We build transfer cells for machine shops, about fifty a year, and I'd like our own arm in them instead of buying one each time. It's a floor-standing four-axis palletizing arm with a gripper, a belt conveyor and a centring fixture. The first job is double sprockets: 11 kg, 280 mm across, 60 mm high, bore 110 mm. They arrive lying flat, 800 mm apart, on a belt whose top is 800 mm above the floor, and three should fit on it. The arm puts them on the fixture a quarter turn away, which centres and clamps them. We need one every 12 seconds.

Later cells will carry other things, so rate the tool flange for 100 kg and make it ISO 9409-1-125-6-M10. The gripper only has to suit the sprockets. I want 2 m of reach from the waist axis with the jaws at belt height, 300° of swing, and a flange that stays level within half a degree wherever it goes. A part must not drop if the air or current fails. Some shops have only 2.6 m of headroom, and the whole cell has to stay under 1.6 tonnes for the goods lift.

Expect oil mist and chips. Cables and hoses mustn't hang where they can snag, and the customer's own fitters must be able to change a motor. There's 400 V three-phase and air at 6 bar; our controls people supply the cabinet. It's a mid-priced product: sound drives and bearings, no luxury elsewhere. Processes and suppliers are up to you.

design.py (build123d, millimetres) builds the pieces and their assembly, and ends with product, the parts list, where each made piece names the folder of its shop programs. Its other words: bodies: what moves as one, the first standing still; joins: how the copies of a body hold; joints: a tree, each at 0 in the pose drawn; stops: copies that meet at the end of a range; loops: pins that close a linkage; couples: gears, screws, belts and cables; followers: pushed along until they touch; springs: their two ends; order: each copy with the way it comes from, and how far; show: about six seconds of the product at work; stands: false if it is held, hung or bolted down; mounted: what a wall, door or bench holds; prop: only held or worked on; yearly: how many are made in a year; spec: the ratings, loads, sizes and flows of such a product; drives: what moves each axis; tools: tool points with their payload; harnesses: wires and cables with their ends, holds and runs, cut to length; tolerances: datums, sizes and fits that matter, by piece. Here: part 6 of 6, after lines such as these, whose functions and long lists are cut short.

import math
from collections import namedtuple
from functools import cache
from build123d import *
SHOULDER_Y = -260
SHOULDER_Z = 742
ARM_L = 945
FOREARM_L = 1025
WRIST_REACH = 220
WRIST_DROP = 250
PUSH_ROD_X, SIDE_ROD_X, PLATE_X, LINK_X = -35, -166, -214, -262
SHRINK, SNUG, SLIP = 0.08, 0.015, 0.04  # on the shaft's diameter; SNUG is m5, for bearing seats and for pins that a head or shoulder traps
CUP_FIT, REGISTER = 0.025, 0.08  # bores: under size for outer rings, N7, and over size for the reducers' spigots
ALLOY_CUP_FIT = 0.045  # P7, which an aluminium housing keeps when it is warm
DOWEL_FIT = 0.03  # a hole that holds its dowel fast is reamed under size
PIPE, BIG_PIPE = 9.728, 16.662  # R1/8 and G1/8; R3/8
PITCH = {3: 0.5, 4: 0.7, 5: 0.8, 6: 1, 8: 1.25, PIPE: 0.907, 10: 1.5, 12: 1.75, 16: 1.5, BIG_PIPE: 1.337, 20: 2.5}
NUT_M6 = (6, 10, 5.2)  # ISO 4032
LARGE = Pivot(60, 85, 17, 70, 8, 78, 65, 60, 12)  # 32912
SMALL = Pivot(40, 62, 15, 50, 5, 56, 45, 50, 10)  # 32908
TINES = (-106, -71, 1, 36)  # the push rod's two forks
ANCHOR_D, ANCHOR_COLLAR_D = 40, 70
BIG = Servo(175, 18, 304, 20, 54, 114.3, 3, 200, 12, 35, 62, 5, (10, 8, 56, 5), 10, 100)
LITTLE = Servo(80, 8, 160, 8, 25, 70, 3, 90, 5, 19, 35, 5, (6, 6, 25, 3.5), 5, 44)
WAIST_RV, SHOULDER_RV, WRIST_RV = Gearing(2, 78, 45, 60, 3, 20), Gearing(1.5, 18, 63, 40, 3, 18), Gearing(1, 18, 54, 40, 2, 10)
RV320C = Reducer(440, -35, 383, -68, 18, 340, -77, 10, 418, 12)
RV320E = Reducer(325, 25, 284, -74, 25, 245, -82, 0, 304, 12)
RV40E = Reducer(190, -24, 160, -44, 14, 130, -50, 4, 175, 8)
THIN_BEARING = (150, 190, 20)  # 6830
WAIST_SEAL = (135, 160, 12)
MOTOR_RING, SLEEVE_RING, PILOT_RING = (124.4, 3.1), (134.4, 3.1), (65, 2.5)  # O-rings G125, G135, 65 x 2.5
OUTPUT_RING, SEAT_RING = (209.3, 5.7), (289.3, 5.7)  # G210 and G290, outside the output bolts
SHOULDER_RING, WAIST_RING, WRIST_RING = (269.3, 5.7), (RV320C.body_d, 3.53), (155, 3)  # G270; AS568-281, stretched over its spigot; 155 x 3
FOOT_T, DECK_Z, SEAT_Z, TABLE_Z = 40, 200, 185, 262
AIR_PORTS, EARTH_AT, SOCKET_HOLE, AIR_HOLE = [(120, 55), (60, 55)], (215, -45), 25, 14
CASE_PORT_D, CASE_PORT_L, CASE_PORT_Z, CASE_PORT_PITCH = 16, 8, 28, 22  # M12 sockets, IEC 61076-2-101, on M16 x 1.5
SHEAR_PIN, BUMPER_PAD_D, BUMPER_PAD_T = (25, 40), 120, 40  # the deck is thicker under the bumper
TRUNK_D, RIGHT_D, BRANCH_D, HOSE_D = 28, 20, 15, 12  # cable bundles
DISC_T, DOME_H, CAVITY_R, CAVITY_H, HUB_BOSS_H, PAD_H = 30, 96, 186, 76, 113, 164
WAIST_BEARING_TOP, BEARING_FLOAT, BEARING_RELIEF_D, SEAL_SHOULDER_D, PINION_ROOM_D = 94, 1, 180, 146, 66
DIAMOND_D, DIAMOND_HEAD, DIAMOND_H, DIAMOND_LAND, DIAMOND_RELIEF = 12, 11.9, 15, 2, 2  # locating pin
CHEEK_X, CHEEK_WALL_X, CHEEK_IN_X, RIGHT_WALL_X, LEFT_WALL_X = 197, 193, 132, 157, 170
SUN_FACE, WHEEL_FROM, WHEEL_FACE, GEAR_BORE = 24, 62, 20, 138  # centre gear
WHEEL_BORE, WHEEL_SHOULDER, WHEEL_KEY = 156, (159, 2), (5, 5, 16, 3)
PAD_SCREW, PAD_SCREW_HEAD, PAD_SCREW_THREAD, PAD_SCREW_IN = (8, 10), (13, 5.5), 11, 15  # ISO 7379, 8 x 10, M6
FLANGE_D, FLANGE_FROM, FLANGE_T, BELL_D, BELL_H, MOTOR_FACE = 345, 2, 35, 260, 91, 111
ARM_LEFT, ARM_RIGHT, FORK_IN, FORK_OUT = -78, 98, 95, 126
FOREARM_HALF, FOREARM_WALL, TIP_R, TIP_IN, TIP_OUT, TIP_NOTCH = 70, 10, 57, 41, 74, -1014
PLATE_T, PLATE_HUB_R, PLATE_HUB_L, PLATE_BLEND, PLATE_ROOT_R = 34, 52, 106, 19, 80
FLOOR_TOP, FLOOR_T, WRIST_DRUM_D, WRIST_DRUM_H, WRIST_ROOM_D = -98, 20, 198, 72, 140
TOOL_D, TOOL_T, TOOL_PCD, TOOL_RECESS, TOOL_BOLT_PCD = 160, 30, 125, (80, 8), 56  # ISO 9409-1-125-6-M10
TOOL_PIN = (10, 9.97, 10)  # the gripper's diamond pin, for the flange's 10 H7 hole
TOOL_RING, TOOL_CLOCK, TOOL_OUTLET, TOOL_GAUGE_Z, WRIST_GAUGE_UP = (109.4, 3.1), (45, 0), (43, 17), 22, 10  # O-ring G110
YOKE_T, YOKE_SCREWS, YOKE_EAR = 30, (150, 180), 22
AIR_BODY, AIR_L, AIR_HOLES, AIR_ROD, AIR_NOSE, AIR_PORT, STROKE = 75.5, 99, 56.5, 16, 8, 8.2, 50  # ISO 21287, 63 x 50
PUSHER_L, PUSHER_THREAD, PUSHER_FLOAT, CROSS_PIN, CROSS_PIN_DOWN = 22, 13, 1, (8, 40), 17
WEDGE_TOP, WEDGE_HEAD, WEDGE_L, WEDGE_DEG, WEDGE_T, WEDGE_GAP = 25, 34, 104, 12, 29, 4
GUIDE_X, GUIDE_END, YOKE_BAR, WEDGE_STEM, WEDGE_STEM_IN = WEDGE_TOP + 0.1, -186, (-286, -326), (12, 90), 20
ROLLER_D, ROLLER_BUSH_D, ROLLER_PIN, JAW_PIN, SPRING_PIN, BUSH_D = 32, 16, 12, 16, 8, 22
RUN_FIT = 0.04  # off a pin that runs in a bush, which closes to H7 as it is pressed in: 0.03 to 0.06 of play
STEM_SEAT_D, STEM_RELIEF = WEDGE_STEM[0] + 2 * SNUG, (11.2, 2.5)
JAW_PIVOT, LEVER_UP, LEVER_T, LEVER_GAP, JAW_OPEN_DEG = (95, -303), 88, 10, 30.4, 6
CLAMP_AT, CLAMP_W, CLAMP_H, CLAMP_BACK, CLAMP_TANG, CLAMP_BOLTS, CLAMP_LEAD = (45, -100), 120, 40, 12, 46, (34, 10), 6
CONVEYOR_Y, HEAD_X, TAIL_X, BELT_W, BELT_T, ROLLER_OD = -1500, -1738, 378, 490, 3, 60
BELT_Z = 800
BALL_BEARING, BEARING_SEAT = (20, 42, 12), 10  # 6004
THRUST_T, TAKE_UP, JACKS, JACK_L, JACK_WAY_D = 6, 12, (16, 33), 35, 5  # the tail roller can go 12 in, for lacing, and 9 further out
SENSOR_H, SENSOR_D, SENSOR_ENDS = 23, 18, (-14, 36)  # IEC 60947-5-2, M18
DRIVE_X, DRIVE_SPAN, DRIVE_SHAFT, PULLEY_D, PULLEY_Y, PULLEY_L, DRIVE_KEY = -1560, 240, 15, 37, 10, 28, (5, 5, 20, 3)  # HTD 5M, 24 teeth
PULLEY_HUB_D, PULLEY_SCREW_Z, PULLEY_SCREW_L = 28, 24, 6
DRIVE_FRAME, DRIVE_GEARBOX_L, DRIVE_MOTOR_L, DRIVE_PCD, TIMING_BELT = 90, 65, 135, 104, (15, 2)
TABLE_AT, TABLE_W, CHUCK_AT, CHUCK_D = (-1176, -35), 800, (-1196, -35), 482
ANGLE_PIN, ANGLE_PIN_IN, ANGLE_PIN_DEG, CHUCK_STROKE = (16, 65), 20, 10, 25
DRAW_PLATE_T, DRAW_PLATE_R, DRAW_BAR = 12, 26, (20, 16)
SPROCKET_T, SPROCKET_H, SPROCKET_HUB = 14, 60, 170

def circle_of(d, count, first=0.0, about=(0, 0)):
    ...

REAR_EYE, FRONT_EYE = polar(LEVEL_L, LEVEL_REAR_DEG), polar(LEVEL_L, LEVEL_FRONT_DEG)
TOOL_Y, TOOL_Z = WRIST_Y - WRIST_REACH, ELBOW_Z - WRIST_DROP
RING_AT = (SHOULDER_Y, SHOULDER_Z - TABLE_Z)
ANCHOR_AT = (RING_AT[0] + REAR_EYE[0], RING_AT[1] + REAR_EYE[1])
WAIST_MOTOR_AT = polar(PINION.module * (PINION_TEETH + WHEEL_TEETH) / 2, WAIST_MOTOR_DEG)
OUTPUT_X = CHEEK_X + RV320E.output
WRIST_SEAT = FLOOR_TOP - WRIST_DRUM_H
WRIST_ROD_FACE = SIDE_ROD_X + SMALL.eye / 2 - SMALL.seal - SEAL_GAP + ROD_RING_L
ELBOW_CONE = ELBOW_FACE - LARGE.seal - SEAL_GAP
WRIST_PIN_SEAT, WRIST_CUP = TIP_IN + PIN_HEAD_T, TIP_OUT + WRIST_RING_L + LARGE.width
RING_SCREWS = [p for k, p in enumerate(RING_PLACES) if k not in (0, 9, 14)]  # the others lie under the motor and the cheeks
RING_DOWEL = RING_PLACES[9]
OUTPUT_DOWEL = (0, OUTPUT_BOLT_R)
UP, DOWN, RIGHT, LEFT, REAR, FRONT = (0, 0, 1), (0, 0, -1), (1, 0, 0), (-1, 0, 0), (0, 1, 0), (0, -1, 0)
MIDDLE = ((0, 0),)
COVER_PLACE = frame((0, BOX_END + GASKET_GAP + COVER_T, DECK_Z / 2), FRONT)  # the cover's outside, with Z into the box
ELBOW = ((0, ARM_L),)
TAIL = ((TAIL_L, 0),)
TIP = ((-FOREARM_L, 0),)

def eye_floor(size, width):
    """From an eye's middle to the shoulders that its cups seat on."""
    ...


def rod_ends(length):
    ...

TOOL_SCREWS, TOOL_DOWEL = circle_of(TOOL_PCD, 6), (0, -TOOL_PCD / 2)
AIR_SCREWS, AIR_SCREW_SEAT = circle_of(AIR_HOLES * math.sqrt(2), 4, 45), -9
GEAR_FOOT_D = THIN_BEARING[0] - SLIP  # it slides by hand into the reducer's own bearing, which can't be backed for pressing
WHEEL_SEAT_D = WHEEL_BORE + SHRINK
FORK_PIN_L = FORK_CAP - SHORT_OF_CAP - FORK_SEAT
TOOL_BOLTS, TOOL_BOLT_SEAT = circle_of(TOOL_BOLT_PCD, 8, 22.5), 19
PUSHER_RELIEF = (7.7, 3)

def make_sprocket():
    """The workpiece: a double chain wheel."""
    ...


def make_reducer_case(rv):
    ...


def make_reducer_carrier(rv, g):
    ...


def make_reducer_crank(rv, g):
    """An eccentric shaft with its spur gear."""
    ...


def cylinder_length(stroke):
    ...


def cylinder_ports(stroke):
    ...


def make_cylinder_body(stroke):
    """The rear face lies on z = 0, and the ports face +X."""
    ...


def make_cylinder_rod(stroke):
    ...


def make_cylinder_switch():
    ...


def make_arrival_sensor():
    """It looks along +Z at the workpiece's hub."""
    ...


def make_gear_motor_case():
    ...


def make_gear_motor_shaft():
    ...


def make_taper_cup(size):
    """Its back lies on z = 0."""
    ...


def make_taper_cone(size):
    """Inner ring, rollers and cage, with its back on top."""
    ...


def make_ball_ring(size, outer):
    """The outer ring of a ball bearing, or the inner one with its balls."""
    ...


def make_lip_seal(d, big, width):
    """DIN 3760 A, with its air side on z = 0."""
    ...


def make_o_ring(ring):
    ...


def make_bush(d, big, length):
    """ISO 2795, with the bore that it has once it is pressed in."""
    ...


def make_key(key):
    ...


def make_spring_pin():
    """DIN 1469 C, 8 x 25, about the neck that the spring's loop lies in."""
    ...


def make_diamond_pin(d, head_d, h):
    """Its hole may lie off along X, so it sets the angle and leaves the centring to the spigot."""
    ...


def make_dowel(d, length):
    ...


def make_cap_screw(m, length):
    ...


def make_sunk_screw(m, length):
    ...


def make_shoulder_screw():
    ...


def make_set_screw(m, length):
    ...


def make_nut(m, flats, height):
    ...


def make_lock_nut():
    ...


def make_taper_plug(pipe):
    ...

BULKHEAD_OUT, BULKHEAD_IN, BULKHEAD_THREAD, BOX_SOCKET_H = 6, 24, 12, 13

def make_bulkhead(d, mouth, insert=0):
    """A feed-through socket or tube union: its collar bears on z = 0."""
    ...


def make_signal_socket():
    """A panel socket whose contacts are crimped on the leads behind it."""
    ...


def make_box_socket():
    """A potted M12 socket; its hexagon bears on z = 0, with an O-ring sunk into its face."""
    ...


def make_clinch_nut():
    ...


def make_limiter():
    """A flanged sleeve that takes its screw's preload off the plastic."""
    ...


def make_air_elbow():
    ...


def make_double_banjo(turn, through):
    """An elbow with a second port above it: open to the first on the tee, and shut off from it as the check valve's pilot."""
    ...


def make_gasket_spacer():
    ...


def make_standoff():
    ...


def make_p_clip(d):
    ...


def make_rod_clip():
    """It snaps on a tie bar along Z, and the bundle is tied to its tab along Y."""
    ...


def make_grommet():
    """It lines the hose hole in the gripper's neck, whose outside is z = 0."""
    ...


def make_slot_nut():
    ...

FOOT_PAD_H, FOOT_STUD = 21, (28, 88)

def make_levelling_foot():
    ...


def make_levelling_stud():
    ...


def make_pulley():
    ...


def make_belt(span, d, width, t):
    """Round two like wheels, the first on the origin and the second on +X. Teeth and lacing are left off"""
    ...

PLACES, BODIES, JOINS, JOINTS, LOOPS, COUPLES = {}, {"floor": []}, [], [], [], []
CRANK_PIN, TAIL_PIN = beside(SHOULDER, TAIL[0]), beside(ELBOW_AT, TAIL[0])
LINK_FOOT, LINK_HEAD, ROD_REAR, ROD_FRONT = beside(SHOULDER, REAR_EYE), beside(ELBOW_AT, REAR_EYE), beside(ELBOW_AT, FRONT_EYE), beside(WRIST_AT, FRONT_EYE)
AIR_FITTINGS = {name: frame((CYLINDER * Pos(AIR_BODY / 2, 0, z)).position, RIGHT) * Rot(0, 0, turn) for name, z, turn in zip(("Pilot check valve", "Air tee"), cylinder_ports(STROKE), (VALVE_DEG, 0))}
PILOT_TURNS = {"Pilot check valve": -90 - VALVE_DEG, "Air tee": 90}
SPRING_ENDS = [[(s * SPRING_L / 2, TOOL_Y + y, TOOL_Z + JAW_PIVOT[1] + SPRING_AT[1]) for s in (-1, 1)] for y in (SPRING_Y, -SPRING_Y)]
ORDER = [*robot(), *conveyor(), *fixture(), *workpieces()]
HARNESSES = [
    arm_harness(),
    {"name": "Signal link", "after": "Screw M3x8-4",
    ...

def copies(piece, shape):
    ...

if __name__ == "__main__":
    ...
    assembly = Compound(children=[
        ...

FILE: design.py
        *copies("Waist reducer carrier", make_reducer_carrier(RV320C, WAIST_RV)),  # Waist reducer carrier
        *copies("Waist reducer eccentric", make_reducer_crank(RV320C, WAIST_RV)),  # Waist reducer eccentric
        *copies("Shoulder reducer case", make_reducer_case(RV320E)),  # Shoulder reducer case
        *copies("Shoulder reducer carrier", make_reducer_carrier(RV320E, SHOULDER_RV)),  # Shoulder reducer carrier
        *copies("Shoulder reducer eccentric", make_reducer_crank(RV320E, SHOULDER_RV)),  # Shoulder reducer eccentric
        *copies("Wrist reducer case", make_reducer_case(RV40E)),  # Wrist reducer case
        *copies("Wrist reducer carrier", make_reducer_carrier(RV40E, WRIST_RV)),  # Wrist reducer carrier
        *copies("Wrist reducer eccentric", make_reducer_crank(RV40E, WRIST_RV)),  # Wrist reducer eccentric
        *copies("Waist reducer outer ring", make_ball_ring(THIN_BEARING, True)),  # Waist reducer outer ring
        *copies("Waist reducer inner ring", make_ball_ring(THIN_BEARING, False)),  # Waist reducer inner ring
        *copies("Air cylinder", make_cylinder_body(STROKE)),  # Air cylinder
        *copies("Air cylinder rod", make_cylinder_rod(STROKE)),  # Air cylinder rod
        *copies("Chuck cylinder", make_cylinder_body(CHUCK_STROKE)),  # Chuck cylinder
        *copies("Chuck cylinder rod", make_cylinder_rod(CHUCK_STROKE)),  # Chuck cylinder rod
        *copies("Cylinder switch", make_cylinder_switch()),  # Cylinder switch
        *copies("Arrival sensor", make_arrival_sensor()),  # Arrival sensor
        *copies("Sensor nut", make_nut(SENSOR_D, 24, 4)),  # Sensor nut
        *copies("Gear motor", make_gear_motor_case()),  # Gear motor
        *copies("Gear motor shaft", make_gear_motor_shaft()),  # Gear motor shaft
        *copies("Bearing 32912 cup", make_taper_cup(LARGE)),  # Bearing 32912 cup
        *copies("Bearing 32912 cone", make_taper_cone(LARGE)),  # Bearing 32912 cone
        *copies("Bearing 32908 cup", make_taper_cup(SMALL)),  # Bearing 32908 cup
        *copies("Bearing 32908 cone", make_taper_cone(SMALL)),  # Bearing 32908 cone
        *copies("Bearing 6830 outer ring", make_ball_ring(THIN_BEARING, True)),  # Bearing 6830 outer ring
        *copies("Bearing 6830 inner ring", make_ball_ring(THIN_BEARING, False)),  # Bearing 6830 inner ring
        *copies("Bearing 6004 outer ring", make_ball_ring(BALL_BEARING, True)),  # Bearing 6004 outer ring
        *copies("Bearing 6004 inner ring", make_ball_ring(BALL_BEARING, False)),  # Bearing 6004 inner ring
        *copies("Lip seal 135", make_lip_seal(*WAIST_SEAL)),  # Lip seal 135
        *copies("Lip seal 70", make_lip_seal(LARGE.track, LARGE.outer, LARGE.seal)),  # Lip seal 70
        *copies("Lip seal 50", make_lip_seal(SMALL.track, SMALL.outer, SMALL.seal)),  # Lip seal 50
        *copies("O-ring G110", make_o_ring(TOOL_RING)),  # O-ring G110
        *copies("O-ring G125", make_o_ring(MOTOR_RING)),  # O-ring G125
        *copies("O-ring G135", make_o_ring(SLEEVE_RING)),  # O-ring G135
        *copies("O-ring 155", make_o_ring(WRIST_RING)),  # O-ring 155
        *copies("O-ring G210", make_o_ring(OUTPUT_RING)),  # O-ring G210
        *copies("O-ring G290", make_o_ring(SEAT_RING)),  # O-ring G290
        *copies("O-ring 65", make_o_ring(PILOT_RING)),  # O-ring 65
        *copies("O-ring G270", make_o_ring(SHOULDER_RING)),  # O-ring G270
        *copies("O-ring AS568 281", make_o_ring(WAIST_RING)),  # O-ring AS568 281
        *copies("Bush 16", make_bush(JAW_PIN, BUSH_D, YOKE_T)),  # Bush 16
        *copies("Bush 12", make_bush(ROLLER_PIN, ROLLER_BUSH_D, 25)),  # Bush 12
        *copies("Key 10x56", make_key(BIG.key)),  # Key 10x56
        *copies("Key 6x25", make_key(LITTLE.key)),  # Key 6x25
        *copies("Key 5x20", make_key(DRIVE_KEY)),  # Key 5x20
        *copies("Key 5x16", make_key(WHEEL_KEY)),  # Key 5x16
        *copies("Spring pin", make_spring_pin()),  # Spring pin
        *copies("Diamond pin", make_diamond_pin(DIAMOND_D, DIAMOND_HEAD, DIAMOND_H)),  # Diamond pin
        *copies("Gripper diamond pin", make_diamond_pin(*TOOL_PIN)),  # Gripper diamond pin
        *copies("Dowel 8x40", make_dowel(*CROSS_PIN)),  # Dowel 8x40
        *copies("Dowel 16x65", make_dowel(*ANGLE_PIN)),  # Dowel 16x65
        *copies("Dowel 25x40", make_dowel(*SHEAR_PIN)),  # Dowel 25x40
        *copies("Screw M3x8", make_cap_screw(3, 8)),  # Screw M3x8
        *copies("Screw M4x16", make_cap_screw(4, 16)),  # Screw M4x16
        *copies("Screw M5x16", make_cap_screw(5, 16)),  # Screw M5x16
        *copies("Screw M6x12, thread lock", make_cap_screw(6, 12)),  # Screw M6x12, thread lock
        *copies("Screw M6x16, thread lock", make_cap_screw(6, 16)),  # Screw M6x16, thread lock
        *copies("Screw M6x25", make_cap_screw(6, 25)),  # Screw M6x25
        *copies("Screw M6x90", make_cap_screw(6, 90)),  # Screw M6x90
        *copies("Screw M8x25", make_cap_screw(8, 25)),  # Screw M8x25
        *copies("Screw M8x40", make_cap_screw(8, 40)),  # Screw M8x40
        *copies("Screw M8x65", make_cap_screw(8, 65)),  # Screw M8x65
        *copies("Screw M8x90", make_cap_screw(8, 90)),  # Screw M8x90
        *copies("Screw M10x30", make_cap_screw(10, 30)),  # Screw M10x30
        *copies("Screw M10x40", make_cap_screw(10, 40)),  # Screw M10x40
        *copies("Screw M12x35", make_cap_screw(12, 35)),  # Screw M12x35
        *copies("Screw M12x60", make_cap_screw(12, 60)),  # Screw M12x60
        *copies("Screw M20x80", make_cap_screw(20, 80)),  # Screw M20x80
        *copies("Shaft screw M10, thread lock", make_cap_screw(10, 70)),  # Shaft screw M10, thread lock
        *copies("Shaft screw M5, thread lock", make_cap_screw(5, 45)),  # Shaft screw M5, thread lock
        *copies("Earth stud", make_cap_screw(6, 20)),  # Earth stud
        *copies("Earth screw", make_cap_screw(6, 12)),  # Earth screw
        *copies("Sunk screw M4x12", make_sunk_screw(4, 12)),  # Sunk screw M4x12
        *copies("Sunk screw M5x12", make_sunk_screw(5, 12)),  # Sunk screw M5x12
        *copies("Sunk screw M6x16", make_sunk_screw(6, 16)),  # Sunk screw M6x16
        *copies("Pivot screw M10, thread lock", make_sunk_screw(10, 25)),  # Pivot screw M10, thread lock
        *copies("Pivot screw M12, thread lock", make_sunk_screw(12, 30)),  # Pivot screw M12, thread lock
        *copies("Set screw M4x6, thread lock", make_set_screw(4, PULLEY_SCREW_L)),  # Set screw M4x6, thread lock
        *copies("Jack screw", make_set_screw(8, JACK_L)),  # Jack screw
        *copies("Shoulder screw, thread lock", make_shoulder_screw()),  # Shoulder screw, thread lock
        *copies("Gasket spacer", make_gasket_spacer()),  # Gasket spacer
        *copies("Compression limiter", make_limiter()),  # Compression limiter
        *copies("Nut M6", make_nut(*NUT_M6)),  # Nut M6
        *copies("Clinch nut M6", make_clinch_nut()),  # Clinch nut M6
        *copies("Nut M12", make_nut(12, 18, 10.8)),  # Nut M12
        *copies("Lock nut M8", make_lock_nut()),  # Lock nut M8
        *copies("Standoff", make_standoff()),  # Standoff
        *copies("Grease plug", make_taper_plug(PIPE)),  # Grease plug
        *copies("Drain plug", make_taper_plug(BIG_PIPE)),  # Drain plug
        *copies("Power socket", make_bulkhead(SOCKET_HOLE, 21, 16)),  # Power socket
        *copies("Signal socket", make_signal_socket()),  # Signal socket
        *copies("Encoder socket", make_box_socket()),  # Encoder socket
        *copies("Switch socket", make_box_socket()),  # Switch socket
        *copies("Socket nut", make_nut(SOCKET_HOLE, 30, 3.5)),  # Socket nut
        *copies("Air union", make_bulkhead(AIR_HOLE, 6)),  # Air union
        *copies("Union nut", make_nut(AIR_HOLE, 17, 4)),  # Union nut
        *copies("Air elbow", make_air_elbow()),  # Air elbow
        *copies("Air tee", make_double_banjo(PILOT_TURNS["Air tee"], True)),  # Air tee
        *copies("Pilot check valve", make_double_banjo(PILOT_TURNS["Pilot check valve"], False)),  # Pilot check valve
        *copies("P-clip 28", make_p_clip(TRUNK_D)),  # P-clip 28
        *copies("P-clip 20", make_p_clip(RIGHT_D)),  # P-clip 20
        *copies("P-clip 15", make_p_clip(BRANCH_D)),  # P-clip 15
        *copies("P-clip 12", make_p_clip(HOSE_D)),  # P-clip 12
        *copies("Rod clip", make_rod_clip()),  # Rod clip
        *copies("Grommet", make_grommet()),  # Grommet
        *copies("Slot nut", make_slot_nut()),  # Slot nut
        *copies("Levelling foot", make_levelling_foot()),  # Levelling foot
        *copies("Levelling stud", make_levelling_stud()),  # Levelling stud
        *copies("Pulley", make_pulley()),  # Pulley
        *copies("Timing belt", make_belt(DRIVE_SPAN, PULLEY_D, *TIMING_BELT)),  # Timing belt
        *copies("Conveyor belt", make_belt(TAIL_X - HEAD_X, ROLLER_OD, BELT_W, BELT_T)),  # Conveyor belt
        *copies("Sprocket", make_sprocket()),  # Sprocket
    ])


def made(folder, material, finish, planned_threads=None):
    return {"folder": folder, "material": material, "finish": finish, **({"threads": planned_threads} if planned_threads else {})}


def bought(name, finish, material, grams, tapped_holes=None):
    return {"bought": name, "finish": finish, "material": material, "grams": grams, **({"threads": tapped_holes} if tapped_holes else {})}


def bearing(name, grams):
    return bought(name, "ground steel", "bearing steel 100Cr6", grams)


def rubber(name, grams):
    return bought(name, "black rubber", "rubber NBR", grams)


def threads(d, points, z0, z1, male=False, pitch=None):
    return [{"male": male, "d": d, "pitch": pitch or PITCH[d], "from": [x, y, z0], "to": [x, y, z1]} for x, y in points]


def port_threads(stroke):
    return [{"male": False, "d": PIPE, "pitch": PITCH[PIPE], "from": [AIR_BODY / 2, 0, z], "to": [AIR_BODY / 2 - 7.5, 0, z]} for z in cylinder_ports(stroke)]


def fitted(d, at, size="H7", **words):
    return {"at": list(at), "d": d, "size": size, **words}


def reach_to(x, y, z):
    """The main axes' angles that bring the middle of the clamp plates to this point."""
    ahead, up = math.hypot(x, y) + SHOULDER_Y - WRIST_REACH, z - JAW_PIVOT[1] - CLAMP_AT[1] + WRIST_DROP - SHOULDER_Z
    span, rise = math.hypot(ahead, up), math.degrees(math.atan2(up, ahead))
    corner = lambda a, b: math.degrees(math.acos((a * a + span * span - b * b) / (2 * a * span)))
    return {"J1": round(math.degrees(math.atan2(x, -y)), 2), "J2": round(90 - rise - corner(ARM_L, FOREARM_L), 2), "J3": round(corner(FOREARM_L, ARM_L) - rise, 2)}


ORANGE, BLACK, GREY, PALE, AMBER = "#d67400 paint", "#2b2b2b paint", "#8d9299 paint", "#a4a9bd paint", "#c87410 rubber"
DUCTILE, MILD_STEEL, SHAFT_STEEL, GEAR_STEEL, ALUMINIUM = "ductile iron", "mild steel S235", "alloy steel 42CrMo4", "case-hardening steel 16MnCr5", "aluminium 6061-T6"
MAIN_SERVO = "AC servo motor, 175 frame, 400 V, 6.3 kW, 30 N m, 2000 rpm, with absolute encoder and 24 V holding brake 35 N m"
WRIST_SERVO = "AC servo motor, 80 frame, 400 V, 400 W, 1.3 N m, 3000 rpm, with absolute encoder and 24 V holding brake 2.5 N m"
# The reducers' cycloid discs and pins are not drawn, and the waist's is ordered with its case holes tapped
WAIST_REDUCER = "hollow cycloidal reducer RV-320C, 35.6 to 1, 3136 N m, with output bearings for 20580 N m"
SHOULDER_REDUCER = "cycloidal reducer RV-320E, 141 to 1, 3136 N m, with output bearings for 7056 N m"
WRIST_REDUCER = "cycloidal reducer RV-40E, 121 to 1, 412 N m, with output bearings for 1666 N m"
AIR_CYLINDER = "double-acting air cylinder ISO 21287, bore 63, stroke 50, magnetic piston, 10 bar"
CHUCK_AIR_CYLINDER = "double-acting air cylinder ISO 21287, bore 63, stroke 25, magnetic piston, 10 bar"
GEAR_MOTOR = "three-phase gear motor, 90 frame, 400 V, 90 W, 75 rpm, 9 N m"
PUSHER_THREADS = threads(10, MIDDLE, PUSHER_L + PUSHER_THREAD, PUSHER_L + PUSHER_RELIEF[1], True)
DRAW_BAR_THREADS = threads(10, MIDDLE, -PUSHER_THREAD, -PUSHER_RELIEF[1], True) + threads(10, MIDDLE, DRAW_BAR[1] + PUSHER_THREAD, DRAW_BAR[1] + PUSHER_RELIEF[1], True)
PULLEY_THREAD = [{"male": False, "d": 4, "pitch": PITCH[4], "from": [0, PULLEY_HUB_D / 2, PULLEY_SCREW_Z], "to": [0, DRIVE_SHAFT / 2, PULLEY_SCREW_Z]}]
CLOSE_ZONE, SUN_ZONE, FINE_ZONE, MIDDLE_ZONE, WIDE_ZONE, HUB_ZONE = 0.02, 0.04, 0.05, 0.08, 0.1, 0.15
TOLERANCES = {
    "Base": [fitted(RV320C.carrier_d + REGISTER, (0, 0, SEAT_Z + 2), "JS8")],
    "Turntable": [fitted(RV320C.body_d + REGISTER, (0, 0, 10), "JS8"), fitted(DIAMOND_D, (*RING_DOWEL, 8), position=WIDE_ZONE),
                  fitted(THIN_BEARING[1], (0, 0, WAIST_BEARING_TOP - 8), position=WIDE_ZONE), fitted(BIG.pilot, (*WAIST_MOTOR_AT, PAD_H - 3), position=WIDE_ZONE),  # the waist gears keep 0.17 to 0.31 of backlash
                  fitted(ANCHOR_D, (-LEFT_WALL_X, *ANCHOR_AT), position=WIDE_ZONE),
                  *[fitted(RV320E.body_d + REGISTER, (s * RIGHT_WALL_X, *RING_AT), "JS8", position=HUB_ZONE) for s in (1, -1)]],
    "Motor flange": [fitted(RV320E.flange_d, (0, 0, RV320E.flange_t - 8), "JS7"), fitted(BIG.pilot, (0, 0, MOTOR_FACE - 3), "JS7", position=SUN_ZONE)],
    "Main arm": [fitted(RV320E.carrier_d + REGISTER, (0, 0, OUTPUT_X + 2), "JS8", position=HUB_ZONE), fitted(DIAMOND_D, (*OUTPUT_DOWEL, OUTPUT_X - 8), position=WIDE_ZONE),
                 *[fitted(LARGE.outer, (*ELBOW[0], s * (FORK_OUT - 8)), position=WIDE_ZONE) for s in (1, -1)]],
    "Crank": [fitted(RV320E.carrier_d + REGISTER, (0, 0, -OUTPUT_X - 2), "JS8", position=HUB_ZONE), fitted(DIAMOND_D, (*OUTPUT_DOWEL, 8 - OUTPUT_X), position=WIDE_ZONE),
              *[fitted(LARGE.track, (*TAIL[0], z), position=FINE_ZONE) for z in (TINES[1] - 8, TINES[2] + 8)]],
    "Forearm": [*[fitted(LARGE.bore, at, position=HUB_ZONE) for at in ((*TIP[0], TIP_OUT - 8), (*TIP[0], 8 - TIP_OUT))],
                *[fitted(LARGE.outer - ALLOY_CUP_FIT, (0, 0, s * (ELBOW_CONE - 8)), "JS7", position=WIDE_ZONE) for s in (1, -1)],
                *[fitted(LARGE.track, (*TAIL[0], z), position=HUB_ZONE) for z in (TINES[1] - 8, TINES[2] + 8)]],
    "Wrist housing": [*[fitted(LARGE.outer, (0, 0, s * (WRIST_CUP - 8)), position=FINE_ZONE) for s in (1, -1)], fitted(SMALL.bore, (*FRONT_EYE, WRIST_ROD_FACE + 8), position=FINE_ZONE),
                      fitted(RV40E.body_d, (-WRIST_REACH, WRIST_SEAT + 8, 0), position=MIDDLE_ZONE), fitted(LITTLE.pilot, (-WRIST_REACH, FLOOR_TOP - 3, 0), position=FINE_ZONE)],
    **{pin: [fitted(d, (0, 0, -8), "h5")] for pin, d in (("Elbow shaft", LARGE.bore), ("Wrist pin", LARGE.bore), ("Anchor shaft", ANCHOR_D))},
    "Elbow cap": [fitted(LARGE.outer, (0, 0, -8), "h6"), fitted(LARGE.bore, (0, 0, -8), position=CLOSE_ZONE)],
    "Fork pin": [fitted(LARGE.track + SNUG, (0, 0, -8), "js5"), fitted(LARGE.bore + SNUG, (0, 0, 8 - FORK_PIN_L), "js5")],
    "Rod pin": [fitted(SMALL.bore + SNUG, (0, 0, -8), "js5")],
    "Centre gear": [fitted(WHEEL_SEAT_D, (0, 0, WHEEL_FROM + 8), "js5"), fitted(GEAR_FOOT_D, (0, 0, 8), "js5")],
    "Centre wheel": [fitted(WHEEL_BORE, (0, 0, WHEEL_FROM + 8), "H6")],
    "End bracket": [fitted(BALL_BEARING[1] - CUP_FIT, (0, 0, BEARING_SEAT / 2), "JS7")],
    "Tool flange": [fitted(TOOL_D, (0, 0, 3), "h8"), fitted(TOOL_RECESS[0], (0, 0, TOOL_RECESS[1] / 2), position=CLOSE_ZONE), fitted(TOOL_PIN[0], (*TOOL_DOWEL, 5), position=0.03),  # ISO 9409-1
                    fitted(RV40E.carrier_d, (0, 0, TOOL_T + 2)), fitted(DIAMOND_D, (*TOOL_CLOCK, TOOL_T - 8), position=FINE_ZONE)],
    "Gripper base": [fitted(TOOL_D, (0, 0, 2)), fitted(TOOL_PIN[0] - DOWEL_FIT, (*TOOL_DOWEL, -5), position=0.03)],
    "Wedge": [fitted(WEDGE_STEM[0], (0, 8 - WEDGE_L, 0))],
    "Wedge stem": [fitted(STEM_SEAT_D, (0, 0, 8), "js5"), fitted(WEDGE_STEM[0] - RUN_FIT, (0, 0, WEDGE_STEM[1] - 8), "js6")],
    "Yoke": [fitted(ROLLER_BUSH_D, (0, YOKE_BAR[0] - 8, 0)), *[fitted(BUSH_D, (s * JAW_PIVOT[0], JAW_PIVOT[1], 0)) for s in (1, -1)]],
    "Wedge roller": [fitted(ROLLER_BUSH_D, (0, 0, 0))],
    **{pin: [fitted(d - RUN_FIT, (0, 0, 0), "js6")] for pin, d in (("Roller pin", ROLLER_PIN), ("Jaw pin", JAW_PIN))},
    **{link: [fitted(size.outer - CUP_FIT, (*at, s * (eye_floor(size, width) + 8)), "JS7", position=zone) for at in eyes for s in (1, -1)] for link, size, width, eyes, zone in (
        ("Push rod", LARGE, LARGE.eye, rod_ends(ARM_L), WIDE_ZONE), ("Side rod", SMALL, SMALL.eye, rod_ends(FOREARM_L), WIDE_ZONE),
        ("Curved link", SMALL, SMALL.eye, rod_ends(ARM_L), WIDE_ZONE), ("Elbow plate", LARGE, PLATE_HUB_L, MIDDLE, FINE_ZONE))},
}
TOLERANCES["Elbow plate"] += [fitted(SMALL.bore, (*at, 0), position=MIDDLE_ZONE) for at in (REAR_EYE, FRONT_EYE)]
DATUMS = {"Motor flange": {"datums": [[RV320E.flange_d / 2 - 2, 0, RV320E.flange_t], [RV320E.flange_d / 2, 0, RV320E.flange_t - 8]]}}  # the register's floor and wall
GRIP_Z, LIFT, GRIPPED, CLAMPED = BELT_Z + SPROCKET_H - SPROCKET_T / 2, 400, 37, 11

product = {
    "name": "Four-axis palletizing robot arm with gripper, conveyor and fixture",
    "yearly": 50,
    "pieces": {
        "Base": made("base", "cast iron", BLACK),
        "Base cover": made("base_cover", "steel DC01", BLACK),
        "Cover gasket": made("cover_gasket", "foam", "black rubber"),
        "Encoder board": made("encoder_board", "FR4", "green plastic"),
        "Bumper": made("bumper", MILD_STEEL, BLACK),
        "Striker": made("striker", MILD_STEEL, "blackened steel"),
        "Cable sleeve": made("cable_sleeve", "steel C45", "steel"),
        "Cable bracket": made("cable_bracket", "steel DC01", ORANGE),
        "Centre gear": made("centre_gear", GEAR_STEEL, "steel"),
        "Waist pinion": made("waist_pinion", GEAR_STEEL, "steel"),
        "Shoulder gear shaft": made("shoulder_gear_shaft", GEAR_STEEL, "steel"),
        "Wrist gear shaft": made("wrist_gear_shaft", GEAR_STEEL, "steel"),
        "Turntable": made("turntable", DUCTILE, ORANGE),
        "Motor flange": made("motor_flange", "cast iron", ORANGE),
        "Main arm": made("main_arm", DUCTILE, ORANGE),
        "Crank": made("crank", DUCTILE, ORANGE),
        "Push rod": made("push_rod", DUCTILE, ORANGE),
        "Forearm": made("forearm", "aluminium A356", ORANGE),
        "Elbow plate": made("elbow_plate", DUCTILE, ORANGE),
        "Curved link": made("curved_link", DUCTILE, ORANGE),
        "Side rod": made("side_rod", DUCTILE, ORANGE),
        "Wrist housing": made("wrist_housing", "aluminium A356", ORANGE),
        "Elbow shaft": made("elbow_shaft", SHAFT_STEEL, "steel"),
        "Fork pin": made("fork_pin", SHAFT_STEEL, ORANGE),
        "Rod pin": made("rod_pin", SHAFT_STEEL, ORANGE),
        "Anchor shaft": made("anchor_shaft", SHAFT_STEEL, ORANGE),
        "Wrist pin": made("wrist_pin", SHAFT_STEEL, "steel"),
        "Elbow cap": made("elbow_cap", "steel C45", ORANGE),
        "Wrist cap": made("wrist_cap", "steel C45", ORANGE),
        "Clamp cap 60": made("clamp_cap_60", "steel C45", ORANGE),
        "Clamp cap 40": made("clamp_cap_40", "steel C45", ORANGE),
        "Rod seal ring": made("rod_seal_ring", "steel C45", ORANGE),
        "Elbow seal ring": made("elbow_seal_ring", "steel C45", ORANGE),
        "Elbow sleeve": made("elbow_sleeve", "steel C45", ORANGE),
        "Fork sleeve": made("fork_sleeve", "steel C45", ORANGE),
        "Rod cone spacer": made("rod_cone_spacer", "steel C45", "steel"),
        "Push rod cone spacer": made("push_rod_cone_spacer", "steel C45", "steel"),
        "Plate cone spacer": made("plate_cone_spacer", "steel C45", "steel"),
        "Arm tie bar": made("arm_tie_bar", "stainless steel 304", "stainless steel"),
        "Forearm tie bar": made("forearm_tie_bar", "stainless steel 304", "stainless steel"),
        "Tool flange": made("tool_flange", "steel C45", "blackened steel"),
        "Gripper base": made("gripper_base", "aluminium A356", PALE),
        "Yoke": made("yoke", ALUMINIUM, "aluminium"),
        "Wedge push rod": made("wedge_push_rod", "steel C45", "blackened steel", PUSHER_THREADS),
        "Wedge": made("wedge", SHAFT_STEEL, "blackened steel"),
        "Jaw lever": made("jaw_lever", "structural steel S355", "blackened steel"),
        "Jaw clamp plate": made("jaw_clamp_plate", "steel C45", "blackened steel"),
        "Wedge roller": made("wedge_roller", "bearing steel 100Cr6", "steel"),
        "Return spring": made("return_spring", "spring steel", "steel"),
        "Conveyor rail": made("conveyor_rail", "aluminium 6063-T6", "#a4a9bd anodised aluminium"),
        "Conveyor leg": made("conveyor_leg", "aluminium 6063-T6", "#a4a9bd anodised aluminium"),
        "Cross bar": made("cross_bar", ALUMINIUM, "aluminium"),
        "Slider bed": made("slider_bed", "galvanised steel DX51D", "zinc steel"),
        "Foot plate": made("foot_plate", ALUMINIUM, "aluminium"),
        "End bracket": made("end_bracket", ALUMINIUM, "#a4a9bd anodised aluminium"),
        "Thrust plate": made("thrust_plate", "stainless steel 304", "stainless steel"),
        "Roller tube": made("roller_tube", MILD_STEEL, "zinc steel"),
        "Roller stub": made("roller_stub", "structural steel S355", "zinc steel"),
        "Drive stub": made("drive_stub", "structural steel S355", "zinc steel"),
        "Motor hanger": made("motor_hanger", MILD_STEEL, PALE),
        "Belt guard": made("belt_guard", "PA12", "#a4a9bd plastic"),
        "Table top": made("table_top", MILD_STEEL, GREY),
        "Table leg": made("table_leg", MILD_STEEL, GREY),
        "Table stretcher": made("table_stretcher", MILD_STEEL, GREY),
        "Table foot": made("table_foot", MILD_STEEL, GREY),
        "Chuck": made("chuck", "cast iron", GREY),
        "Fixture jaw": made("fixture_jaw", "steel C45", GREY),
        "Centring cone": made("centring_cone", "steel C45", "steel"),
        "Preload shim": made("preload_shim", "stainless steel 304", "stainless steel"),

        "Striker buffer": made("striker_buffer", "TPU", "black rubber"),
        "Jaw pin": made("jaw_pin", GEAR_STEEL, "ground steel"),
        "Roller pin": made("roller_pin", GEAR_STEEL, "ground steel"),
        "Sensor bracket": made("sensor_bracket", "steel DC01", PALE),
        "Stop pad": made("stop_pad", "TPU", AMBER),
        "Thin stop pad": made("thin_stop_pad", "TPU", AMBER),
        "Cable tray": made("cable_tray", "galvanised steel DX51D", "zinc steel"),
        "Centre wheel": made("centre_wheel", GEAR_STEEL, "steel"),
        "Wrist seal ring": made("wrist_seal_ring", "steel C45", ORANGE),
        "Master jaw": made("master_jaw", "steel C45", "blackened steel"),
        "Draw plate": made("draw_plate", "structural steel S355", "blackened steel", threads(10, MIDDLE, 0, DRAW_PLATE_T)),
        "Draw bar": made("draw_bar", "steel C45", "blackened steel", DRAW_BAR_THREADS),
        "Elbow cone spacer": made("elbow_cone_spacer", "steel C45", "steel"),
        "Wrist cone spacer": made("wrist_cone_spacer", "steel C45", "steel"),
        "Crank stop pad": made("crank_stop_pad", "TPU", AMBER),
        "Wedge stem": made("wedge_stem", GEAR_STEEL, "ground steel"),
        "Glide plate": made("glide_plate", "acetal (POM)", "black plastic"),
        "Cable carrier": made("cable_carrier", "steel DC01", ORANGE),
        "Winding drum": made("winding_drum", "acetal (POM)", "black plastic"),
        "Encoder box": made("encoder_box", ALUMINIUM, "aluminium"),
        "Encoder box gasket": made("encoder_box_gasket", "foam", "black rubber"),
        "Encoder box lid": made("encoder_box_lid", "aluminium 5052-H32", "aluminium"),
        "Main motor": bought(MAIN_SERVO, BLACK, "steel", 26000),
        "Main motor rotor": bought(MAIN_SERVO, "steel", "steel", 9500, threads(BIG.end_screw, MIDDLE, BIG.shaft_l, BIG.shaft_l / 2)),
        "Main motor sockets": bought(MAIN_SERVO, BLACK, "zinc", 250),
        "Wrist motor": bought(WRIST_SERVO, BLACK, "aluminium", 2200),
        "Wrist motor rotor": bought(WRIST_SERVO, "steel", "steel", 900, threads(LITTLE.end_screw, MIDDLE, LITTLE.shaft_l, LITTLE.shaft_l / 2)),
        "Waist reducer case": bought(WAIST_REDUCER, "steel", "steel", 26000, threads(12, RING_SCREWS, 0, RV320C.flange_t)),
        "Waist reducer carrier": bought(WAIST_REDUCER, "steel", "steel", 49500),
        "Waist reducer eccentric": bought(WAIST_REDUCER, "ground steel", "hardened steel", 1500),
        "Shoulder reducer case": bought(SHOULDER_REDUCER, "steel", "steel", 15000),
        "Shoulder reducer carrier": bought(SHOULDER_REDUCER, "steel", "steel", 25400),
        "Shoulder reducer eccentric": bought(SHOULDER_REDUCER, "ground steel", "hardened steel", 1200),
        "Wrist reducer case": bought(WRIST_REDUCER, "steel", "steel", 4000),
        "Wrist reducer carrier": bought(WRIST_REDUCER, "steel", "steel", 4900, threads(10, TOOL_BOLTS, RV40E.output, RV40E.output + 22)),
        "Wrist reducer eccentric": bought(WRIST_REDUCER, "ground steel", "hardened steel", 200),
        "Waist reducer outer ring": bearing(WAIST_REDUCER, 530),
        "Waist reducer inner ring": bearing(WAIST_REDUCER, 615),
        "Air cylinder": bought(AIR_CYLINDER, "aluminium", "aluminium", 927, threads(8, AIR_SCREWS, 0, 20) + port_threads(STROKE)),
        "Air cylinder rod": bought(AIR_CYLINDER, "stainless steel", "stainless steel", 137, threads(10, MIDDLE, AIR_L + AIR_NOSE, AIR_L + AIR_NOSE - 16)),
        "Chuck cylinder": bought(CHUCK_AIR_CYLINDER, "aluminium", "aluminium", 760, port_threads(CHUCK_STROKE)),
        "Chuck cylinder rod": bought(CHUCK_AIR_CYLINDER, "stainless steel", "stainless steel", 110, threads(10, MIDDLE, *[cylinder_length(CHUCK_STROKE) + AIR_NOSE - depth for depth in (0, 16)])),
        "Cylinder switch": bought("magnetic cylinder switch for a T-slot with clip, PNP, 24 V, M8 socket", "black plastic", "PA6", 10),
        "Arrival sensor": bought("photoelectric sensor M18x1 with background suppression, 300 mm, PNP, 24 V, M12 socket", "nickel", "brass", 45, threads(SENSOR_D, MIDDLE, *SENSOR_ENDS, True, 1)),
        "Sensor nut": bought("hex lock nut M18x1, 24 across flats, 4 high", "nickel", "brass", 8, threads(SENSOR_D, MIDDLE, 0, 4, pitch=1)),
        "Gear motor": bought(GEAR_MOTOR, "grey paint", "aluminium", 4400, threads(6, circle_of(DRIVE_PCD, 4, 45), 0, -18)),
        "Gear motor shaft": bought(GEAR_MOTOR, "steel", "steel", 200),
        "Bearing 32912 cup": bearing("taper roller bearing 32912, 60 x 85 x 17", 100),
        "Bearing 32912 cone": bearing("taper roller bearing 32912, 60 x 85 x 17", 185),
        "Bearing 32908 cup": bearing("taper roller bearing 32908, 40 x 62 x 15", 60),
        "Bearing 32908 cone": bearing("taper roller bearing 32908, 40 x 62 x 15", 100),
        "Bearing 6830 outer ring": bearing("thin section ball bearing 6830, 150 x 190 x 20, 61 kN", 530),
        "Bearing 6830 inner ring": bearing("thin section ball bearing 6830, 150 x 190 x 20, 61 kN", 615),
        "Bearing 6004 outer ring": bearing("sealed ball bearing 6004-2RS, 20 x 42 x 12", 38),
        "Bearing 6004 inner ring": bearing("sealed ball bearing 6004-2RS, 20 x 42 x 12", 31),
        "Lip seal 135": rubber("rotary shaft seal 135 x 160 x 12, type A, nbr", 120),
        "Lip seal 70": rubber("rotary shaft seal 70 x 85 x 8, type A, nbr", 30),
        "Lip seal 50": rubber("rotary shaft seal 50 x 62 x 5, type A, nbr", 12),
        "O-ring G110": {"bought": "ORING 109.4x3.1"},
        "O-ring G125": {"bought": "ORING 124.4x3.1"},
        "O-ring G135": {"bought": "ORING 134.4x3.1"},
        "O-ring 155": {"bought": "ORING 155x3"},
        "O-ring G210": {"bought": "ORING 209.3x5.7"},
        "O-ring G290": {"bought": "ORING 289.3x5.7"},
        "O-ring 65": {"bought": "ORING 65x2.5"},
        "O-ring G270": {"bought": "ORING 269.3x5.7"},
        "O-ring AS568 281": rubber("O-ring AS568-281, nbr 70", 15),
        "Bush 16": bought("sintered bronze bush 16 x 22 x 30", "bronze", "sintered bronze", 36),
        "Bush 12": bought("sintered bronze bush 12 x 16 x 25", "bronze", "sintered bronze", 15),
        "Key 10x56": bought("parallel key DIN6885 A 10 x 8 x 56, steel C45", "steel", "steel C45", 34),
        "Key 6x25": bought("parallel key DIN6885 A 6 x 6 x 25, steel C45", "steel", "steel C45", 7),
        "Key 5x20": bought("parallel key DIN6885 A 5 x 5 x 20, steel C45", "steel", "steel C45", 4),
        "Key 5x16": bought("parallel key DIN6885 A 5 x 5 x 16, steel C45", "steel", "steel C45", 3),
        "Spring pin": bought("grooved pin with neck DIN 1469 C, 8 x 25", "steel", "steel", 9),
        "Diamond pin": bought("diamond locating pin 12 x 30, head 11.9, hardened", "ground steel", "hardened steel", 20),
        "Gripper diamond pin": bought("diamond locating pin 10 m6 x 20, head 9.97, hardened", "ground steel", "hardened steel", 10),
        "Dowel 8x40": bought("hardened dowel pin ISO 8734, 8 m6 x 40", "ground steel", "hardened steel", 16),
        "Dowel 16x65": bought("hardened dowel pin ISO 8734, 16 m6 x 65", "ground steel", "hardened steel", 103),
        "Dowel 25x40": bought("hardened dowel pin ISO 8734, 25 m6 x 40", "ground steel", "hardened steel", 154),
        "Screw M3x8": {"bought": "ISO4762 M3x8"},
        "Screw M4x16": {"bought": "ISO4762 M4x16"},
        "Screw M5x16": {"bought": "ISO4762 M5x16"},
        "Screw M6x12, thread lock": {"bought": "ISO4762 M6x12"},
        "Screw M6x16, thread lock": {"bought": "ISO4762 M6x16"},
        "Screw M6x25": {"bought": "ISO4762 M6x25"},
        "Screw M6x90": {"bought": "ISO4762 M6x90"},
        "Screw M8x25": {"bought": "ISO4762 M8x25"},
        "Screw M8x40": {"bought": "ISO4762 M8x40"},
        "Screw M8x65": {"bought": "ISO4762 M8x65"},
        "Screw M8x90": {"bought": "ISO4762 M8x90"},
        "Screw M10x30": {"bought": "ISO4762 M10x30"},
        "Screw M10x40": {"bought": "ISO4762 M10x40"},
        "Screw M12x35": {"bought": "ISO4762 M12x35"},
        "Screw M12x60": {"bought": "ISO4762 M12x60"},
        "Screw M20x80": {"bought": "ISO4762 M20x80"},
        "Shaft screw M10, thread lock": {"bought": "ISO4762 M10x70"},
        "Shaft screw M5, thread lock": {"bought": "ISO4762 M5x45"},
        "Earth stud": {"bought": "ISO4762 M6x20"},
        "Earth screw": {"bought": "ISO4762 M6x12"},
        "Sunk screw M4x12": {"bought": "ISO10642 M4x12"},
        "Sunk screw M5x12": {"bought": "ISO10642 M5x12"},
        "Sunk screw M6x16": {"bought": "ISO10642 M6x16"},
        "Pivot screw M10, thread lock": {"bought": "ISO10642 M10x25"},
        "Pivot screw M12, thread lock": {"bought": "ISO10642 M12x30"},
        "Set screw M4x6, thread lock": {"bought": "ISO4026 M4x6"},
        "Jack screw": {"bought": "ISO4026 M8x35"},
        "Shoulder screw, thread lock": bought("shoulder screw ISO 7379, 8 x 10, M6, class 12.9", "blackened steel", "steel", 11, threads(6, MIDDLE, 0, -PAD_SCREW_THREAD, True)),
        "Gasket spacer": bought("spacer ring 6.4 x 10 x 2, steel", "zinc steel", "zinc steel", 0.7),
        "Compression limiter": bought("flanged compression limiter sleeve for M6, 8 long, steel", "zinc steel", "zinc steel", 3),
        "Nut M6": {"bought": "ISO4032 M6"},
        "Clinch nut M6": {"bought": "CLINCH M6"},
        "Nut M12": {"bought": "ISO4032 M12"},
        "Lock nut M8": {"bought": "ISO7040 M8"},
        "Standoff": {"bought": "STANDOFF M3x10"},
        "Grease plug": bought("taper screw plug DIN906 R1/8, steel, hexagon socket 5", "blackened steel", MILD_STEEL, 3.6, threads(PIPE, MIDDLE, 0, -8, True)),
        "Drain plug": bought("taper screw plug DIN906 R3/8, steel, hexagon socket 8", "blackened steel", MILD_STEEL, 13, threads(BIG_PIPE, MIDDLE, 0, -10, True)),
        "Power socket": bought("M23 power feed-through socket, 6 pins, 630 V 28 A", "nickel", "brass", 70, threads(SOCKET_HOLE, MIDDLE, 0, BULKHEAD_THREAD, True, 1.5)),
        "Signal socket": bought("M23 signal panel socket, 17 pins, screened, IP67", "nickel", "brass", 50, threads(SOCKET_HOLE, MIDDLE, 0, BULKHEAD_THREAD, True, 1.5)),
        "Encoder socket": bought("M12 panel socket with leads, 8 pins, screened, IP67, M16x1.5", "nickel", "brass", 22, threads(CASE_PORT_D, MIDDLE, 0, -CASE_PORT_L, True)),
        "Switch socket": bought("M12 panel socket with leads, 4 pins, IP67, M16x1.5", "nickel", "brass", 22, threads(CASE_PORT_D, MIDDLE, 0, -CASE_PORT_L, True)),
        "Socket nut": bought("hex lock nut M25x1.5, 30 across flats, 3.5 high", "nickel", "brass", 9, threads(SOCKET_HOLE, MIDDLE, 0, 3.5, pitch=1.5)),
        "Air union": bought("push-in bulkhead union M14x1, 6 mm tube, 10 bar", "nickel", "brass", 22, threads(AIR_HOLE, MIDDLE, 0, BULKHEAD_THREAD, True, 1)),
        "Union nut": bought("hex lock nut M14x1, 17 across flats, 4 high", "nickel", "brass", 3, threads(AIR_HOLE, MIDDLE, 0, 4, pitch=1)),
        "Air elbow": bought("push-in elbow G1/8, 6 mm tube, 10 bar", "nickel", "brass", 18, threads(PIPE, MIDDLE, 0, -6, True)),
        "Air tee": bought("push-in double banjo G1/8, 6 mm tube, 10 bar", "nickel", "brass", 30, threads(PIPE, MIDDLE, 0, -6, True)),
        "Pilot check valve": bought("pilot-operated check valve, banjo G1/8, push-in ports for 6 mm tube, 10 bar", "nickel", "brass", 35, threads(PIPE, MIDDLE, 0, -6, True)),
        "P-clip 28": bought("cushioned cable clamp for 28 mm, steel band 15 wide with rubber lining, hole for M6", "black rubber", "zinc steel", 22),
        "P-clip 20": bought("cushioned cable clamp for 20 mm, steel band 15 wide with rubber lining, hole for M6", "black rubber", "zinc steel", 17),
        "P-clip 15": bought("cushioned cable clamp for 15 mm, steel band 15 wide with rubber lining, hole for M6", "black rubber", "zinc steel", 14),
        "P-clip 12": bought("cushioned cable clamp for 12 mm, steel band 15 wide with rubber lining, hole for M6", "black rubber", "zinc steel", 12),
        "Rod clip": bought("harness clip that snaps on an 8 mm rod, with a tab for a cable tie", "black plastic", "PA6", 1.5),
        "Grommet": rubber("rubber grommet 12 x 22", 6),
        "Slot nut": bought("T-slot nut for profile, slot 8, M6, steel", "zinc steel", "steel", 11, threads(6, MIDDLE, 2, -5)),
        "Levelling foot": bought("levelling foot M12 x 60, base 60 with anchor holes, 500 kg", "zinc steel", "zinc steel", 265),
        "Levelling stud": bought("levelling foot M12 x 60, base 60 with anchor holes, 500 kg", "zinc steel", "zinc steel", 65, threads(12, MIDDLE, *FOOT_STUD, True)),
        "Pulley": bought("timing pulley HTD 5M, 24 teeth, 15 mm belt, bore 15, keyway", "aluminium", "aluminium", 62, PULLEY_THREAD),
        "Timing belt": bought("timing belt HTD 5M, 15 wide, endless, 600 long, 120 teeth", "black rubber", "rubber CR", 36),
        "Conveyor belt": bought("conveyor belt, nitrile on two plies, 490 x 3, 4412 long, with hinged lacing", "#a4a9bd plastic", "rubber NBR", 7500),
        "Sprocket": {**bought("double sprocket blank, 13 and 15 teeth, bore 110", "white paint", "steel C45", 11000), "prop": True},
    },
    "bodies": BODIES,
    "joins": JOINS,
    "joints": JOINTS,
    "loops": [{"between": [a, b], "at": [x, *at], "axis": list(RIGHT)} for a, b, x, at in (
        ("push rod", "forearm", PUSH_ROD_X, TAIL_PIN), ("curved link", "elbow plate", LINK_X, LINK_HEAD), ("side rod", "wrist", SIDE_ROD_X, ROD_FRONT))] + LOOPS,
    "couples": COUPLES,
    "followers": [{"joint": joint, "between": [f"Wedge roller-{k}", "Wedge-1"], "toward": 1} for k, joint in enumerate(("right jaw", "left jaw"), 1)],
    "springs": [{"copy": f"Return spring-{k}", "from": ["left jaw", left], "to": ["right jaw", right]} for k, (left, right) in enumerate(SPRING_ENDS, 1)],
    "stops": [{"joint": joint, "at": at, "between": [f"{name} rod-1", f"{name}-1"]} for joint, name, stroke in (("grip", "Air cylinder", STROKE), ("chuck", "Chuck cylinder", CHUCK_STROKE)) for at in (0, stroke)],
    # With 100 kg at full reach J2 holds 2550 N m and J3 1490; each brake holds 4900.
    # The wedge gives each jaw 2700 N, or 540 N of friction on an oily workpiece of 11 kg. The loaded belt asks 4 N m at 0.25 m/s.
    "drives": [
        {"joint": "J1", "by": ["Main motor-1", "Main motor rotor-1"], "rated": 3136, "peak": 7840, "speed": 72, "brake": True},
        {"joint": "J2", "by": ["Main motor-2", "Main motor rotor-2"], "rated": 3136, "peak": 7840, "speed": 85, "brake": True},
        {"joint": "J3", "by": ["Main motor-3", "Main motor rotor-3"], "rated": 3136, "peak": 7840, "speed": 85, "brake": True},
        {"joint": "J4", "by": ["Wrist motor-1", "Wrist motor rotor-1"], "rated": 120, "peak": 370, "speed": 148, "brake": True},
        {"joint": "grip", "by": ["Air cylinder-1", "Air cylinder rod-1"], "rated": 1700, "peak": 1870, "speed": 100},
        {"joint": "chuck", "by": ["Chuck cylinder-1", "Chuck cylinder rod-1"], "rated": 1600, "peak": 1750, "speed": 50},
        {"joint": "conveyor", "by": ["Gear motor-1", "Gear motor shaft-1"], "rated": 9, "peak": 14, "speed": 450},
    ],
    "tools": [{"on": "Tool flange-1", "at": [0, TOOL_Y, TOOL_Z], "payload_kg": 100}],  # the flange's rating; this gripper is for the 11 kg workpiece
    "tolerances": {piece: {"general": "ISO 2768-mK", "features": features, **DATUMS.get(piece, {})} for piece, features in TOLERANCES.items()},
    "harnesses": HARNESSES,
    "order": ORDER,
    "show": [
        {"move": reach_to(0, CONVEYOR_Y, GRIP_Z + 80), "seconds": 0.6},
        {"move": reach_to(0, CONVEYOR_Y, GRIP_Z), "seconds": 0.5},
        {"move": {"grip": GRIPPED}, "seconds": 0.5},
        {"move": reach_to(0, CONVEYOR_Y, GRIP_Z + 40), "seconds": 0.3},
        {"move": reach_to(0, CONVEYOR_Y - 400, GRIP_Z + LIFT), "seconds": 0.9},
        {"move": {**reach_to(*CHUCK_AT, GRIP_Z + LIFT), "J4": 180}, "seconds": 2},
        {"move": reach_to(*CHUCK_AT, GRIP_Z + 55), "seconds": 0.6},
        {"move": reach_to(*CHUCK_AT, GRIP_Z), "seconds": 0.3},
        {"move": {"grip": 0}, "seconds": 0.5},
        {"move": {"chuck": CLAMPED}, "seconds": 0.3},
        {"move": reach_to(*CHUCK_AT, GRIP_Z + 200), "seconds": 0.5},
        {"move": {"J1": 0, "J2": 0, "J3": 0, "J4": 0, "conveyor": -720}, "seconds": 2},
    ],
    "stands": False,
    "mounted": ["Base-1", *[f"{foot}-{k}" for foot in ("Levelling foot", "Table foot") for k in (1, 2, 3, 4)]],  # the floor's anchors and the cell's fence are left off
    "spec": {"grams": 1400000, "volts": 400, "watts": 6000,
             "loads": [{"on": "Tool flange-1", "newtons": 1500, "way": list(DOWN)}],  # the payload at 1.5 g
             "flows": [{"of": "air", "bar": 6, "in": list((COVER_PLACE * Pos(*port, -3)).position), "out": list((fitting * Pos(0, 0, -3)).position), "bore": 4} for port, fitting in zip(AIR_PORTS, AIR_FITTINGS.values())]},
}
